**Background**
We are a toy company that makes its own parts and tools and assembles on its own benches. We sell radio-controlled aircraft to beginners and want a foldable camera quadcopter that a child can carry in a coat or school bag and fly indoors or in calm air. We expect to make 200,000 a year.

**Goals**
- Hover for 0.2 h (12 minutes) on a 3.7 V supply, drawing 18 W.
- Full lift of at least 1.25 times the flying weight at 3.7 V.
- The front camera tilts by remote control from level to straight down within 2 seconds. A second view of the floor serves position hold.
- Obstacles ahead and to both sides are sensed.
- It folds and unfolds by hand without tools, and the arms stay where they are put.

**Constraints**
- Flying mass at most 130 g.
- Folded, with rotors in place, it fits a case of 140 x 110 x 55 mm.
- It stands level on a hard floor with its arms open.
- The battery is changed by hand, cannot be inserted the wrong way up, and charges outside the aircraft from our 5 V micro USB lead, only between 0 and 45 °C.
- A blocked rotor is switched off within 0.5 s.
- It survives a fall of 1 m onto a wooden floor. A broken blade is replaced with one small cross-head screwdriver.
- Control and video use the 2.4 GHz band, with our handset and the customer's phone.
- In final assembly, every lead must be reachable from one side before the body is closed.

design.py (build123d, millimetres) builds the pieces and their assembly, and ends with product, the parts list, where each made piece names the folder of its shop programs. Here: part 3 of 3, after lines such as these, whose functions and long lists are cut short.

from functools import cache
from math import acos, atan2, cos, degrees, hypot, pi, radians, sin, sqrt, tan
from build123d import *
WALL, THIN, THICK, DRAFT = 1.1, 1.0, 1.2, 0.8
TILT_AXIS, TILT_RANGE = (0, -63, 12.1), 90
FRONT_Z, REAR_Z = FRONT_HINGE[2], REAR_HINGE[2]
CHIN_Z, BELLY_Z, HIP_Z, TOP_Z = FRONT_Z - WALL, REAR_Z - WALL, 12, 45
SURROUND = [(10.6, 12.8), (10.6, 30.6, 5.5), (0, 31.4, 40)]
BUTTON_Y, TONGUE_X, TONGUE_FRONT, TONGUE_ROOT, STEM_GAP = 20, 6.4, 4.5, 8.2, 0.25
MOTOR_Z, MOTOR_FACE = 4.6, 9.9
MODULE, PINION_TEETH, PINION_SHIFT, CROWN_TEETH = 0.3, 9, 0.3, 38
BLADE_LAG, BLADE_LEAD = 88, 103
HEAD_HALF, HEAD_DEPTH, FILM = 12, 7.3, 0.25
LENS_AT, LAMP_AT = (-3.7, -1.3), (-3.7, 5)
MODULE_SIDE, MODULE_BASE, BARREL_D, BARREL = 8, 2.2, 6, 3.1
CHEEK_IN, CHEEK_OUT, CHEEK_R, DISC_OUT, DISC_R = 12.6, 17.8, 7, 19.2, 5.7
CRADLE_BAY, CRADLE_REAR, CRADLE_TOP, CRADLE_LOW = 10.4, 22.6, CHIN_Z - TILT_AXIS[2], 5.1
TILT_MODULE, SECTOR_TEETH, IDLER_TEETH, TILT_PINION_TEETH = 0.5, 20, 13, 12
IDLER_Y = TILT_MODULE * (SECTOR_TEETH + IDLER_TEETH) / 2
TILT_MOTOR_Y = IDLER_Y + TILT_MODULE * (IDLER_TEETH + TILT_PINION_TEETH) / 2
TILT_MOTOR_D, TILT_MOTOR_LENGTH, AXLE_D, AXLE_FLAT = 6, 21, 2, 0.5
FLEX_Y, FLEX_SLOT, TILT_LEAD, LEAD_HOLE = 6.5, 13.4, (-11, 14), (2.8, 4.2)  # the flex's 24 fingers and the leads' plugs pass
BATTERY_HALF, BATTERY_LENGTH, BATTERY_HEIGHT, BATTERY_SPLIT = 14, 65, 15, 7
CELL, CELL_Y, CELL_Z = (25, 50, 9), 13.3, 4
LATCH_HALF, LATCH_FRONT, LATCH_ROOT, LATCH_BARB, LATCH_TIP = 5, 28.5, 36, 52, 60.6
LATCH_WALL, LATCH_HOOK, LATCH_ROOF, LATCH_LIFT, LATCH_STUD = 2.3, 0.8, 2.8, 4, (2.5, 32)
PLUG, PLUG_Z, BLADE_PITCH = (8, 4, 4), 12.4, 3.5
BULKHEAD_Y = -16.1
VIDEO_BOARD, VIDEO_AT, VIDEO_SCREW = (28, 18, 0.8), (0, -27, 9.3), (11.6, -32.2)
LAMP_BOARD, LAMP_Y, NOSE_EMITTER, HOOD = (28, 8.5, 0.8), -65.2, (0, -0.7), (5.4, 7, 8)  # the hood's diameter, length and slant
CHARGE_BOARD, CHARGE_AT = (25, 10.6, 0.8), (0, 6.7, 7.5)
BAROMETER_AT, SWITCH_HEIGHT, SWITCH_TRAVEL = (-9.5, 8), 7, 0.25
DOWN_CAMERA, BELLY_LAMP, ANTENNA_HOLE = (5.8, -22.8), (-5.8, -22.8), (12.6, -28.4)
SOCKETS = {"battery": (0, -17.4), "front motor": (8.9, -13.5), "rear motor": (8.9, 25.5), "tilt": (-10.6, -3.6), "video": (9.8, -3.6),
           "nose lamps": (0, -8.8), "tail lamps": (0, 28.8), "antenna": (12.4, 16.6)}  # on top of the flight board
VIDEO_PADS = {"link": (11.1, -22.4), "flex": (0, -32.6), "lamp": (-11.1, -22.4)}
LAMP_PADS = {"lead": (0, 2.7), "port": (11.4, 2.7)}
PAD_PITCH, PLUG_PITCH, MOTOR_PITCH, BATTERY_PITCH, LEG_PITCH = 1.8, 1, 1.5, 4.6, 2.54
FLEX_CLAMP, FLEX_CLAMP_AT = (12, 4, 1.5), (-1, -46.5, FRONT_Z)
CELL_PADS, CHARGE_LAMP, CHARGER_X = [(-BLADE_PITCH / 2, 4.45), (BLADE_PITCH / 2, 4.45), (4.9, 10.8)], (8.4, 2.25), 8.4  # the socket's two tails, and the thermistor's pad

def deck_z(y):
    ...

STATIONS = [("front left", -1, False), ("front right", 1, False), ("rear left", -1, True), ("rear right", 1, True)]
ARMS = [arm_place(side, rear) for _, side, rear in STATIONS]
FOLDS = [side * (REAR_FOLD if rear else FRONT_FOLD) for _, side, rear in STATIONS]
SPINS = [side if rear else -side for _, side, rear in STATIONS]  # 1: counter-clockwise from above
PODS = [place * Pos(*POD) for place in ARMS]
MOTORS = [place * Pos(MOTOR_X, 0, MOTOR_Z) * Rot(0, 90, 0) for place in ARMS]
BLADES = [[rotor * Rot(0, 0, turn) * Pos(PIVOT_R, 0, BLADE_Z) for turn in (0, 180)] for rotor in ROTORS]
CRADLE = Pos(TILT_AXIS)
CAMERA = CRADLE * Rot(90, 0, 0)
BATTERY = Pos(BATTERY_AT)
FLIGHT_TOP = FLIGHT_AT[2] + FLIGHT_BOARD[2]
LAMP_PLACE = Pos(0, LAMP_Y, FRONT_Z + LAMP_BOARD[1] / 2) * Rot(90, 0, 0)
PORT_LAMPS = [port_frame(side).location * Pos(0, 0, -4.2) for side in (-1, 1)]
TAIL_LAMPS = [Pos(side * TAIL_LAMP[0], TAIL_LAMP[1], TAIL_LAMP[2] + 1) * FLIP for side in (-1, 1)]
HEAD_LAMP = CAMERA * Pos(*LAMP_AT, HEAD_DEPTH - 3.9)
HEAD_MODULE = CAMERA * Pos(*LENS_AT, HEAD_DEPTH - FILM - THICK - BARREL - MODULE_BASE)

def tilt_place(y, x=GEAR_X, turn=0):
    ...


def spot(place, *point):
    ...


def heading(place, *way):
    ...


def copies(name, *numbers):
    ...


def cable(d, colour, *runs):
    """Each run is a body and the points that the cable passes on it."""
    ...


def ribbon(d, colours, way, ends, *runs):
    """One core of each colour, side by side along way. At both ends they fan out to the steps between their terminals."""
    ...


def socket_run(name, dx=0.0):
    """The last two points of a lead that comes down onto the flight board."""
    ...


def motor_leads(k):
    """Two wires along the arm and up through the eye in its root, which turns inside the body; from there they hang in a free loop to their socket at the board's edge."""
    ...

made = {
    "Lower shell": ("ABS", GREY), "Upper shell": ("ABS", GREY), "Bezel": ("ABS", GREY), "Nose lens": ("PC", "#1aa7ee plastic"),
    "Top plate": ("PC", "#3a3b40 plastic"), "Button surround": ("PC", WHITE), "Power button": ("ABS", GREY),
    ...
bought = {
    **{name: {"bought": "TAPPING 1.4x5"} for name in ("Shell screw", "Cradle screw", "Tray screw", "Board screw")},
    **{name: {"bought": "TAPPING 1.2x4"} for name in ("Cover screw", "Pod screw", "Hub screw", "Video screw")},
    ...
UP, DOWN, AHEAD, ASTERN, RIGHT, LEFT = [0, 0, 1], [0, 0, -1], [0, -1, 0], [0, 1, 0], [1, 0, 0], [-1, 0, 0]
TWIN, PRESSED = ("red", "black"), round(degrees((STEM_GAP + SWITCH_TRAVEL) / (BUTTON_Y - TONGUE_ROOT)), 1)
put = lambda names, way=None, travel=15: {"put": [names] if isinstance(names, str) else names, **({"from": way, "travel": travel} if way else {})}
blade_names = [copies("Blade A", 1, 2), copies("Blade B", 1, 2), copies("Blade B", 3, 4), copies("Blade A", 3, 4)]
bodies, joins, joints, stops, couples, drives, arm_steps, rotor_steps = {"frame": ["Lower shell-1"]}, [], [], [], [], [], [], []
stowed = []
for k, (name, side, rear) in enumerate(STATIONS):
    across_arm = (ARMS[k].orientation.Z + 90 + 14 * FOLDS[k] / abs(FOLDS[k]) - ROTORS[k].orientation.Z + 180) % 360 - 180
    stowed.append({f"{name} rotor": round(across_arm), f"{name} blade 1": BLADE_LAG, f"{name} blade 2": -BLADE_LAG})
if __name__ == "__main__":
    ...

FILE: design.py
    for k, (name, side, rear) in enumerate(STATIONS):
        n, fold = k + 1, FOLDS[k]
        body, lid = f"{name.capitalize()} arm-1", ("Left leg-1", "Right leg-1", "Pod cover-1", "Pod cover-2")[k]
        cover = ("Mirrored arm cover-1", "Arm cover-1", "Arm cover-2", "Mirrored arm cover-2")[k]
        cap, can, core, small_gear, crown, shaft, drive, low_hub, top_hub, hub_screw, cover_screw = (f"{piece}-{n}" for piece in (
            "Pod cap", "Motor", "Motor rotor", "Pinion", "Crown gear", "Rotor shaft", "Square drive", "Lower hub", "Upper hub", "Hub screw", "Cover screw"))
        (low_bush, top_bush), pod_screws = copies("Bush", 2 * n - 1, 2 * n), copies("Pod screw", *range(4 * k + 1, 4 * k + 5))
        outward, leaf, pad = heading(ARMS[k], 1, 0, 0), f"Detent spring-{n}", f"Motor pad-{n}"
        bodies |= {f"{name} arm": [body, cover, lid, cap, can, pad, low_bush, top_bush, cover_screw, *pod_screws],
                   f"{name} rotor": [crown, shaft, drive, low_hub, top_hub, hub_screw], f"{name} motor": [core, small_gear]}
        joins += [[low_bush, lid, "press"], [top_bush, body, "press"], [cap, body, "glue"], [pad, can, "glue"],
                  [small_gear, core, "press"], [crown, shaft, "press"], [drive, shaft, "press"]]
        # "after" gives the order of stowing by hand; nothing locks an arm but its detent
        first = stowed[k] if rear else {**stowed[k], **stowed[k + 2], f"{STATIONS[k + 2][0]} fold": FOLDS[k + 2]}
        joints += [{"name": f"{name} fold", "type": "hinge", "on": "frame", "moves": f"{name} arm", "at": spot(ARMS[k], 0, 0, MOTOR_Z), "axis": UP,
                    "range": sorted([0, fold]), "after": first, "holds_by": [leaf, body]},
                   {"name": f"{name} rotor", "type": "hinge", "on": f"{name} arm", "moves": f"{name} rotor", "at": spot(PODS[k], 0, 0, MOTOR_Z), "axis": UP},
                   {"name": f"{name} motor", "type": "hinge", "on": f"{name} arm", "moves": f"{name} motor", "at": spot(MOTORS[k], 0, 0, 0), "axis": outward}]
        for b, copy in enumerate(blade_names[k], 1):
            bodies[f"{name} blade {b}"] = [copy]
            joints.append({"name": f"{name} blade {b}", "type": "hinge", "on": f"{name} rotor", "moves": f"{name} blade {b}", "at": spot(BLADES[k][b - 1], 0, 0, 1), "axis": UP,
                           "range": sorted([-BLADE_LAG * SPINS[k], BLADE_LEAD * SPINS[k]]), "holds_by": "load"})
        stops += [{"joint": f"{name} fold", "at": at, "between": [body, "Lower shell-1" if rear else "Upper shell-1"]} for at in (0, fold)]
        couples.append({"follows": f"{name} motor", "drive": f"{name} rotor", "ratio": CROWN_TEETH / PINION_TEETH, "between": [small_gear, crown]})
        # The motor gives 0.56 mN m an ampere above 0.2 A, through 38:9 at 90%: rated at 1.85 A, peak at the 3.5 A to which the controller limits it.
        # On a cell of 60 milliohms the four rotors lift 1.4 times the weight at 3.7 V and 1.3 times at 3.5 V; hovering takes 4.8 A
        drives.append({"joint": f"{name} rotor", "by": [can, core], "rated": 0.0035, "peak": 0.007, "speed": 49000})
        arm_steps += [{"group": f"{name} motor", "steps": [put([can, core]), put(small_gear, outward, 5), put(pad, heading(ARMS[k], -1, 0, 0), 3)]},
                      {"group": f"{name} gear", "steps": [put(shaft), put(crown, UP, 11)]},
                      {"group": f"{name} lid", "steps": [put(lid), put(low_bush, UP, 4)]},
                      {"group": f"{name} arm", "steps": [put(body), put(top_bush, DOWN, 11), put(f"@{name} gear", DOWN), put(drive, UP, 5), put(f"@{name} motor", DOWN, 10),
                                                         put(cover, DOWN, 5), put(cover_screw, DOWN, 7), put(f"@{name} lid", DOWN, 5), put(pod_screws, DOWN, 6), put(cap, UP, 9)]}]
        rotor_steps += [put(low_hub, UP, 6), put(blade_names[k], UP, 7), put(top_hub, UP, 5), put(hub_screw, UP, 8)]

    bodies |= {"camera": ["Camera front-1", "Camera rear-1", "Camera face-1", "Camera module-1", "Head lamp-1", "Sector gear-1", "Drag washer-1"],
               "power switch": ["Switch plunger-1"], "idler": ["Idler-1"], "tilt motor": ["Tilt pinion-1", "Tilt motor shaft-1"],
               "battery": ["Battery case-1", "Battery latch-1", "Battery lid-1", "Cell-1", "Cell pad-1", "Charging board-1", "Battery socket-1"]}
    stow_all = {joint: value for station in stowed for joint, value in station.items()}
    spin = lambda turns: {f"{name} rotor": 360 * turns * way for (name, _, _), way in zip(STATIONS, SPINS)}
    fold_pair = lambda rear, part: {f"{name} fold": part * fold for (name, _, is_rear), fold in zip(STATIONS, FOLDS) if is_rear == rear}
    video_top, flex_y = VIDEO_AT[2] + VIDEO_BOARD[2], TILT_AXIS[1] + FLEX_Y
    head_run = lambda x, pad, *down: [("camera", spot(CAMERA, x, 0.5, -3), spot(CAMERA, x, 0.5, -HEAD_DEPTH)),
                               ("frame", (x, flex_y + 3, 17), (x, flex_y + 1, CHIN_Z), (x, flex_y + 3, 27.6),
                                *((x, FLEX_CLAMP_AT[1] + y, FRONT_Z + 0.3) for y in (-2.5, 2.5)), (x, -39, 26.2), *down, (*pad, video_top + 6), (*pad, video_top))]

    product = {
        "name": "XT9 folding camera quadcopter",
        "yearly": 200000,
        "balances": True,  # it flies
        "pieces": {**{name: {"folder": name.lower().replace(" ", "_"), "material": material, "finish": finish, **({"flexible": True} if name == "Detent spring" else {})}
                      for name, (material, finish) in made.items()}, **bought},
        "bodies": bodies,
        "joins": joins + [
            ["Nose lens-1", "Bezel-1", "glue"], ["Top plate-1", "Upper shell-1", "glue"], ["Button surround-1", "Upper shell-1", "glue"], ["Power button-1", "Upper shell-1", "glue"],
            ["Infrared emitter-1", "Bezel-1", "glue"], ["Infrared emitter-2", "Bezel-1", "glue"], ["Infrared emitter-3", "Lamp board-1", "solder"], ["Lamp board-1", "Lower shell-1", "glue"],
            ["Tail lamp-1", "Lower shell-1", "glue"], ["Tail lamp-2", "Lower shell-1", "glue"], ["Emitter hood-1", "Infrared emitter-3", "press"],
            ["Power switch-1", "Flight board-1", "solder"], ["Barometer-1", "Flight board-1", "solder"], ["Barometer foam-1", "Flight board-1", "glue"],
            ["Flex clamp-1", "Lower shell-1", "glue"], ["Camera module-2", "Video board-1", "glue"], ["Belly lamp-1", "Video board-1", "solder"],
            ["Camera rear-1", "Camera front-1", "glue"], ["Camera face-1", "Camera front-1", "glue"], ["Camera module-1", "Camera front-1", "glue"], ["Head lamp-1", "Camera front-1", "glue"],
            ["Sector gear-1", "Camera front-1", "press"], ["Tilt pinion-1", "Tilt motor shaft-1", "press"], ["Tilt motor-1", "Cradle-1", "glue"],
            ["Drag washer-1", "Camera front-1", "glue"], ["Battery latch-1", "Battery case-1", "glue"],
            # The battery's halves are welded ultrasonically
            ["Battery lid-1", "Battery case-1", "weld"], ["Cell pad-1", "Cell-1", "glue"], ["Cell pad-1", "Battery lid-1", "glue"], ["Battery socket-1", "Charging board-1", "solder"]],
        "joints": joints + [
            {"name": "camera tilt", "type": "hinge", "on": "frame", "moves": "camera", "at": list(TILT_AXIS), "axis": [1, 0, 0], "range": [0, TILT_RANGE]},
            {"name": "idler", "type": "hinge", "on": "frame", "moves": "idler", "at": spot(tilt_place(IDLER_Y), 0, 0, 1), "axis": [1, 0, 0]},
            {"name": "tilt motor", "type": "hinge", "on": "frame", "moves": "tilt motor", "at": spot(tilt_place(TILT_MOTOR_Y), 0, 0, -2), "axis": [1, 0, 0]},
            {"name": "power switch", "type": "slide", "on": "frame", "moves": "power switch", "at": [0, BUTTON_Y, FLIGHT_TOP + 1], "axis": UP, "range": [-SWITCH_TRAVEL, 0]},
            {"name": "battery", "type": "slide", "on": "frame", "moves": "battery", "at": spot(BATTERY, 0, BATTERY_LENGTH / 2, BATTERY_SPLIT), "axis": ASTERN,
             "range": [0, BATTERY_LENGTH], "comes_out": True, "after": {"battery latch": LATCH_LIFT}, "holds_by": ["Battery latch-1", "Lower shell-1"]}],
        "stops": stops + [{"joint": "camera tilt", "at": at, "between": ["Sector gear-1", half]} for at, half in ((0, "Cradle cover-1"), (TILT_RANGE, "Cradle-1"))] + [
            {"joint": "battery", "at": 0, "between": ["Battery case-1", "Lower shell-1"]}],
        "couples": couples + [
            {"follows": "idler", "drive": "camera tilt", "ratio": -SECTOR_TEETH / IDLER_TEETH, "between": ["Idler-1", "Sector gear-1"]},
            {"follows": "tilt motor", "drive": "idler", "ratio": -IDLER_TEETH / TILT_PINION_TEETH, "between": ["Tilt pinion-1", "Idler-1"]}],
        "drives": drives + [{"joint": "camera tilt", "by": ["Tilt motor-1", "Tilt motor shaft-1"], "rated": 0.01, "peak": 0.025, "speed": 60}],
        "tools": [{"on": "Camera front-1", "at": spot(CAMERA, *LENS_AT, HEAD_DEPTH), "payload_kg": 0}],
        "limbs": [
            {"name": "battery latch", "of": "Battery latch-1", "box": [[-LATCH_HALF - 0.3, LATCH_ROOT + 1.2, -2], [LATCH_HALF + 0.3, LATCH_TIP + 0.3, LATCH_ROOF]],
             "at": spot(BATTERY, 0, LATCH_ROOT + 1.2, LATCH_WALL / 2), "axis": [1, 0, 0], "range": [0, LATCH_LIFT]},
            {"name": "power button", "of": "Power button-1", "box": [[-10, TONGUE_ROOT, FLIGHT_TOP], [10, SURROUND[2][1], TOP_Z]],
             "at": [0, TONGUE_ROOT, deck_z(TONGUE_ROOT) - 1.5 * THIN], "axis": [-1, 0, 0], "range": [0, PRESSED]}],
        "followers": [{"joint": "power switch", "between": ["Switch plunger-1", "power button"], "toward": 1}],

        # Supply rails
        #   VBAT  3.7 V, 4.8 A in hover and 14.6 A at most: cell > two 1.2 mm leads, soldered straight to the blade socket's tails > blade plug > two 1.4 mm leads > flight board planes
        #   VUSB  5 V, 400 mA, with the battery out: micro USB socket > charger on the charging board > the same two tails
        #   3V0   3.0 V, 60 mA: regulator on the flight board, for controller, radio, inertial sensor and barometer
        #   VIDEO 3.7 V, 570 mA: VBAT through a MOSFET that the controller switches, to the video board by a four-core lead, the lamp board and the tilt bridge's sleep pin
        #   3V3   3.3 V, 480 mA when sending: step-down converter on the video board, for the Wi-Fi chip and the cameras' signals
        #   2V8, 1V2  40 and 60 mA: regulators on the video board, for the camera that is awake
        # Loads and inputs
        #   four motors, 2 A each at full throttle: low-side MOSFETs Q1 to Q4 with flyback diodes, two wires through each hinge.
        #     Plus (red on the clockwise motors, white on the others) is on pin 2 of its socket, VBAT; minus (blue, black) on pin 1, the MOSFET's drain.
        #     A shunt in each source goes to the controller, which holds the current to 3.5 A and stops all four when one stays there for 0.2 s (a blocked rotor)
        #   tilt gear motor, 0.1 A: H-bridge on the flight board, twin lead through the cradle's roof; its shunt tells the controller when it meets a stop or is held
        #   nose lamps: a MOSFET; three infrared emitters: a MOSFET each, pulsed in turn; infrared receiver behind the lens;
        #     all by a seven-core lead to the lamp board, and twin leads on to the ports
        #   tail lamps: the nose lamps' MOSFET, a twin lead each; head lamp (by a plug) and belly lamp: resistors on the video board
        #   power button: tact switch that wakes the controller or puts it to sleep, with drives, lamps, infrared receiver and video off
        #   cell's thermistor: to the charger, which charges only between 0 and 45 deg C
        "cables": [
            *(lead for k in range(4) for lead in motor_leads(k)),
            *(cable(1.4, colour, ("frame", (side * BLADE_PITCH / 2, BULKHEAD_Y - 1.6, PLUG_Z + 2), (side * 1.9, BULKHEAD_Y - 7, PLUG_Z + 3.5),
                                  *((side * BATTERY_PITCH / 2, y, z) for y, z in ((-27.5, 22), (-26.5, 31), (-21.5, 34.5))), *socket_run("battery", side * BATTERY_PITCH / 2)))
              for side, colour in zip((-1, 1), TWIN)),
            *(cable(d, colour, ("battery", *(spot(BATTERY, x, y, z) for y, z in ((CELL_Y, CELL_Z + 1), (pad + 1.2, CELL_Z + 1.4), (pad, CHARGE_AT[2])))))
              for (x, pad), d, colour in zip(CELL_PADS, (1.2, 1.2, 0.6), (*TWIN, "white"))),
            *ribbon(0.6, TWIN, (0.7, 0.7, 0), ((0, PAD_PITCH, 0), (PLUG_PITCH, 0, 0)), (
                "frame", spot(tilt_place(TILT_MOTOR_Y, CHEEK_IN), 0, 0, -TILT_MOTOR_LENGTH), spot(CRADLE, TILT_LEAD[0], TILT_MOTOR_Y - 0.5, 0.8), spot(CRADLE, *TILT_LEAD, 5),
                spot(CRADLE, *TILT_LEAD, CRADLE_TOP + 1), (-9.5, -44, 31), (-6, -32, 35), (-6.5, -16, 36.5), (-9.5, -6.5, 35), *socket_run("tilt"))),
            cable(0.3, "orange", ("camera", spot(HEAD_MODULE, 1.5, 1.5, 0)), *head_run(-2, VIDEO_PADS["flex"], (-1, -34, 22))),
            *ribbon(0.5, TWIN, LEFT, ((-LEG_PITCH, 0, 0), (0, -2 * PLUG_PITCH, 0)), ("camera", spot(HEAD_LAMP, 0, 0, 0), spot(HEAD_LAMP, -0.5, -1, -3.5)),
                    *head_run(-4.5, VIDEO_PADS["lamp"], (-6.5, -32, 24), (-10.5, -24.5, 20.5))),
            *ribbon(0.7, (*TWIN, "yellow", "white"), (0.7, -0.7, 0), ((0, -PLUG_PITCH, 0), (PLUG_PITCH, 0, 0)), (
                "frame", (*VIDEO_PADS["link"], video_top), (*VIDEO_PADS["link"], video_top + 6), (7.5, -24, 21), (5.4, -24.5, 27), (5.6, -20, 33.5), (8.5, -8.5, 35.5), *socket_run("video"))),
            *ribbon(0.55, (*TWIN, "green", "blue", "yellow", "white", "orange"), RIGHT, ((PAD_PITCH, 0, 0), (PLUG_PITCH, 0, 0)), (
                "frame", spot(LAMP_PLACE, *LAMP_PADS["lead"], 0), (0, LAMP_Y + 5, 32.8), (0, -44, 35), (0, -28, 38), (0, -14, 37.5), *socket_run("nose lamps"))),
            *(core for side, place in zip((-1, 1), PORT_LAMPS) for core in ribbon(0.6, TWIN, UP, ((0, 0, LEG_PITCH), (-PAD_PITCH, 0, 0)), (
                "frame", spot(place, 0, 0, 0), spot(place, 0, 0, -2), (side * 14.5, LAMP_Y + 5, 31), (side * 11.6, LAMP_Y + 2.5, 32.2), spot(LAMP_PLACE, side * LAMP_PADS["port"][0], LAMP_PADS["port"][1], 0)))),
            *(core for side, place in zip((-1, 1), TAIL_LAMPS) for core in ribbon(0.6, TWIN, (0.6, -0.8 * side, 0), ((0.6 * LEG_PITCH, -0.8 * side * LEG_PITCH, 0), (PLUG_PITCH, 0, 0)), (
                "frame", spot(place, 0, 0, 0), spot(place, 0, 0, -4), (side * 16.6, 41.5, 18.5), (side * 11.5, 43.5, 22.5), (side * 3.5, 41, 26), (side, 33, 32.5), *socket_run("tail lamps", side)))),
            # The antennas of Wi-Fi and radio end free
            cable(0.5, "white", ("frame", (*ANTENNA_HOLE, VIDEO_AT[2]), (*ANTENNA_HOLE, REAR_Z), (*ANTENNA_HOLE, BELLY_Z - 0.2), (ANTENNA_HOLE[0], ANTENNA_HOLE[1] + 2.2, 0.7), (ANTENNA_HOLE[0], 2, 0.7))),
            cable(0.5, "white", ("frame", (*SOCKETS["antenna"], FLIGHT_TOP), (*SOCKETS["antenna"], FLIGHT_TOP + 3), (12.4, 12, 34.5), (12.4, -8, 38))),
            # The down camera's flex
            cable(0.3, "orange", ("frame", *((x, y, VIDEO_AT[2] - drop) for x, y, drop in (
                (DOWN_CAMERA[0] - MODULE_SIDE / 2, DOWN_CAMERA[1], 0.3), (0.5, -23.3, 0.6), (0, -25.5, 1), (0, -30, 1), (*VIDEO_PADS["flex"], 0)))))],
        "order": [
            *arm_steps,
            {"group": "head", "steps": [put("Camera front-1"), put(["Camera module-1", "Head lamp-1"], ASTERN, 9), put("Camera rear-1", ASTERN, 5), put("Camera face-1", AHEAD, 3), put("Sector gear-1", RIGHT, 4),
                                        put("Drag washer-1", LEFT, 5)]},
            {"group": "tilt drive", "steps": [put(["Tilt motor-1", "Tilt motor shaft-1"]), put("Tilt pinion-1", RIGHT, 4)]},
            {"group": "gear train", "steps": [put("@head"), put("Idler-1", RIGHT, 4), put("@tilt drive", LEFT, 4)]},
            {"group": "cradle", "steps": [put("Cradle-1"), put("@gear train", DOWN), put("Cradle cover-1", DOWN, 10), put(copies("Cheek screw", 1, 2), UP, 16)]},
            {"group": "bezel", "steps": [put("Bezel-1"), put("Nose lens-1", AHEAD, 20), *(put(f"Infrared emitter-{n}", heading(place, 0, 0, -1), 6) for n, place in enumerate(PORT_LAMPS, 1))]},
            {"group": "lamp board", "steps": [put("Lamp board-1"), put("Infrared emitter-3", AHEAD, 3), put("Emitter hood-1", AHEAD, 5)]},
            {"group": "video board", "steps": [put("Video board-1"), put(["Camera module-2", "Belly lamp-1"], DOWN, 4)]},
            {"group": "flight board", "steps": [put("Flight board-1"), put(["Power switch-1", "Switch plunger-1"], UP, 3), put("Barometer-1", UP, 3), put("Barometer foam-1", UP, 3)]},
            {"group": "top", "steps": [put("Upper shell-1"), put(["Top plate-1", "Button surround-1"], UP, 5), put("Power button-1", DOWN, 35)]},
            {"group": "charging board", "steps": [put("Charging board-1"), put("Battery socket-1", UP, 3)]},
            {"group": "battery", "steps": [put("Battery case-1"), put("Battery latch-1", DOWN, 4), put("Cell-1", UP, 8), put("@charging board", UP, 5), put("Cell pad-1", UP, 3), put("Battery lid-1", UP, 8)]},
            put("Lower shell-1"), put("@video board", UP, 34), put(copies("Video screw", 1, 2), UP, 30), put(["Battery plug-1", *copies("Tail lamp", 1, 2)], UP, 25),
            put("@cradle", DOWN, 16), put(copies("Cradle screw", 1, 2), DOWN, 11), put(["Flex clamp-1", *copies("Detent spring", 1, 2, 3, 4)], UP, 12), put("@lamp board", UP, 10), put("@bezel", UP, 18),
            put("Board tray-1", UP, 16), put(copies("Tray screw", 1, 2, 3, 4), UP, 16), put("@flight board", UP, 10), put(copies("Board screw", 1, 2, 3, 4), UP, 12),
            *(put(f"@{name} arm", UP, 12) for name, _, _ in STATIONS), put("@top", UP, 28), put(copies("Shell screw", *range(1, 7)), DOWN, 15), *rotor_steps,
            {"put": ["@battery"], "from": ASTERN, "travel": BATTERY_LENGTH + 3}],
        "show": [
            {"move": {"power button": PRESSED}, "seconds": 0.2}, {"move": {"power button": 0}, "light": True, "seconds": 0.2},
            {"move": {**spin(3), "camera tilt": TILT_RANGE}, "seconds": 1.5, "steady": True}, {"move": {**spin(6), "camera tilt": 0}, "seconds": 1.5, "steady": True},
            {"move": {joint: value + spin(6).get(joint, 0) for joint, value in stow_all.items()}, "seconds": 0.8},
            {"move": fold_pair(True, 1), "seconds": 0.9}, {"move": fold_pair(False, 1), "seconds": 0.9}],
        "spec": {"grams": 110, "volts": 3.7, "watts": 18, "run_hours": 0.2},
    }
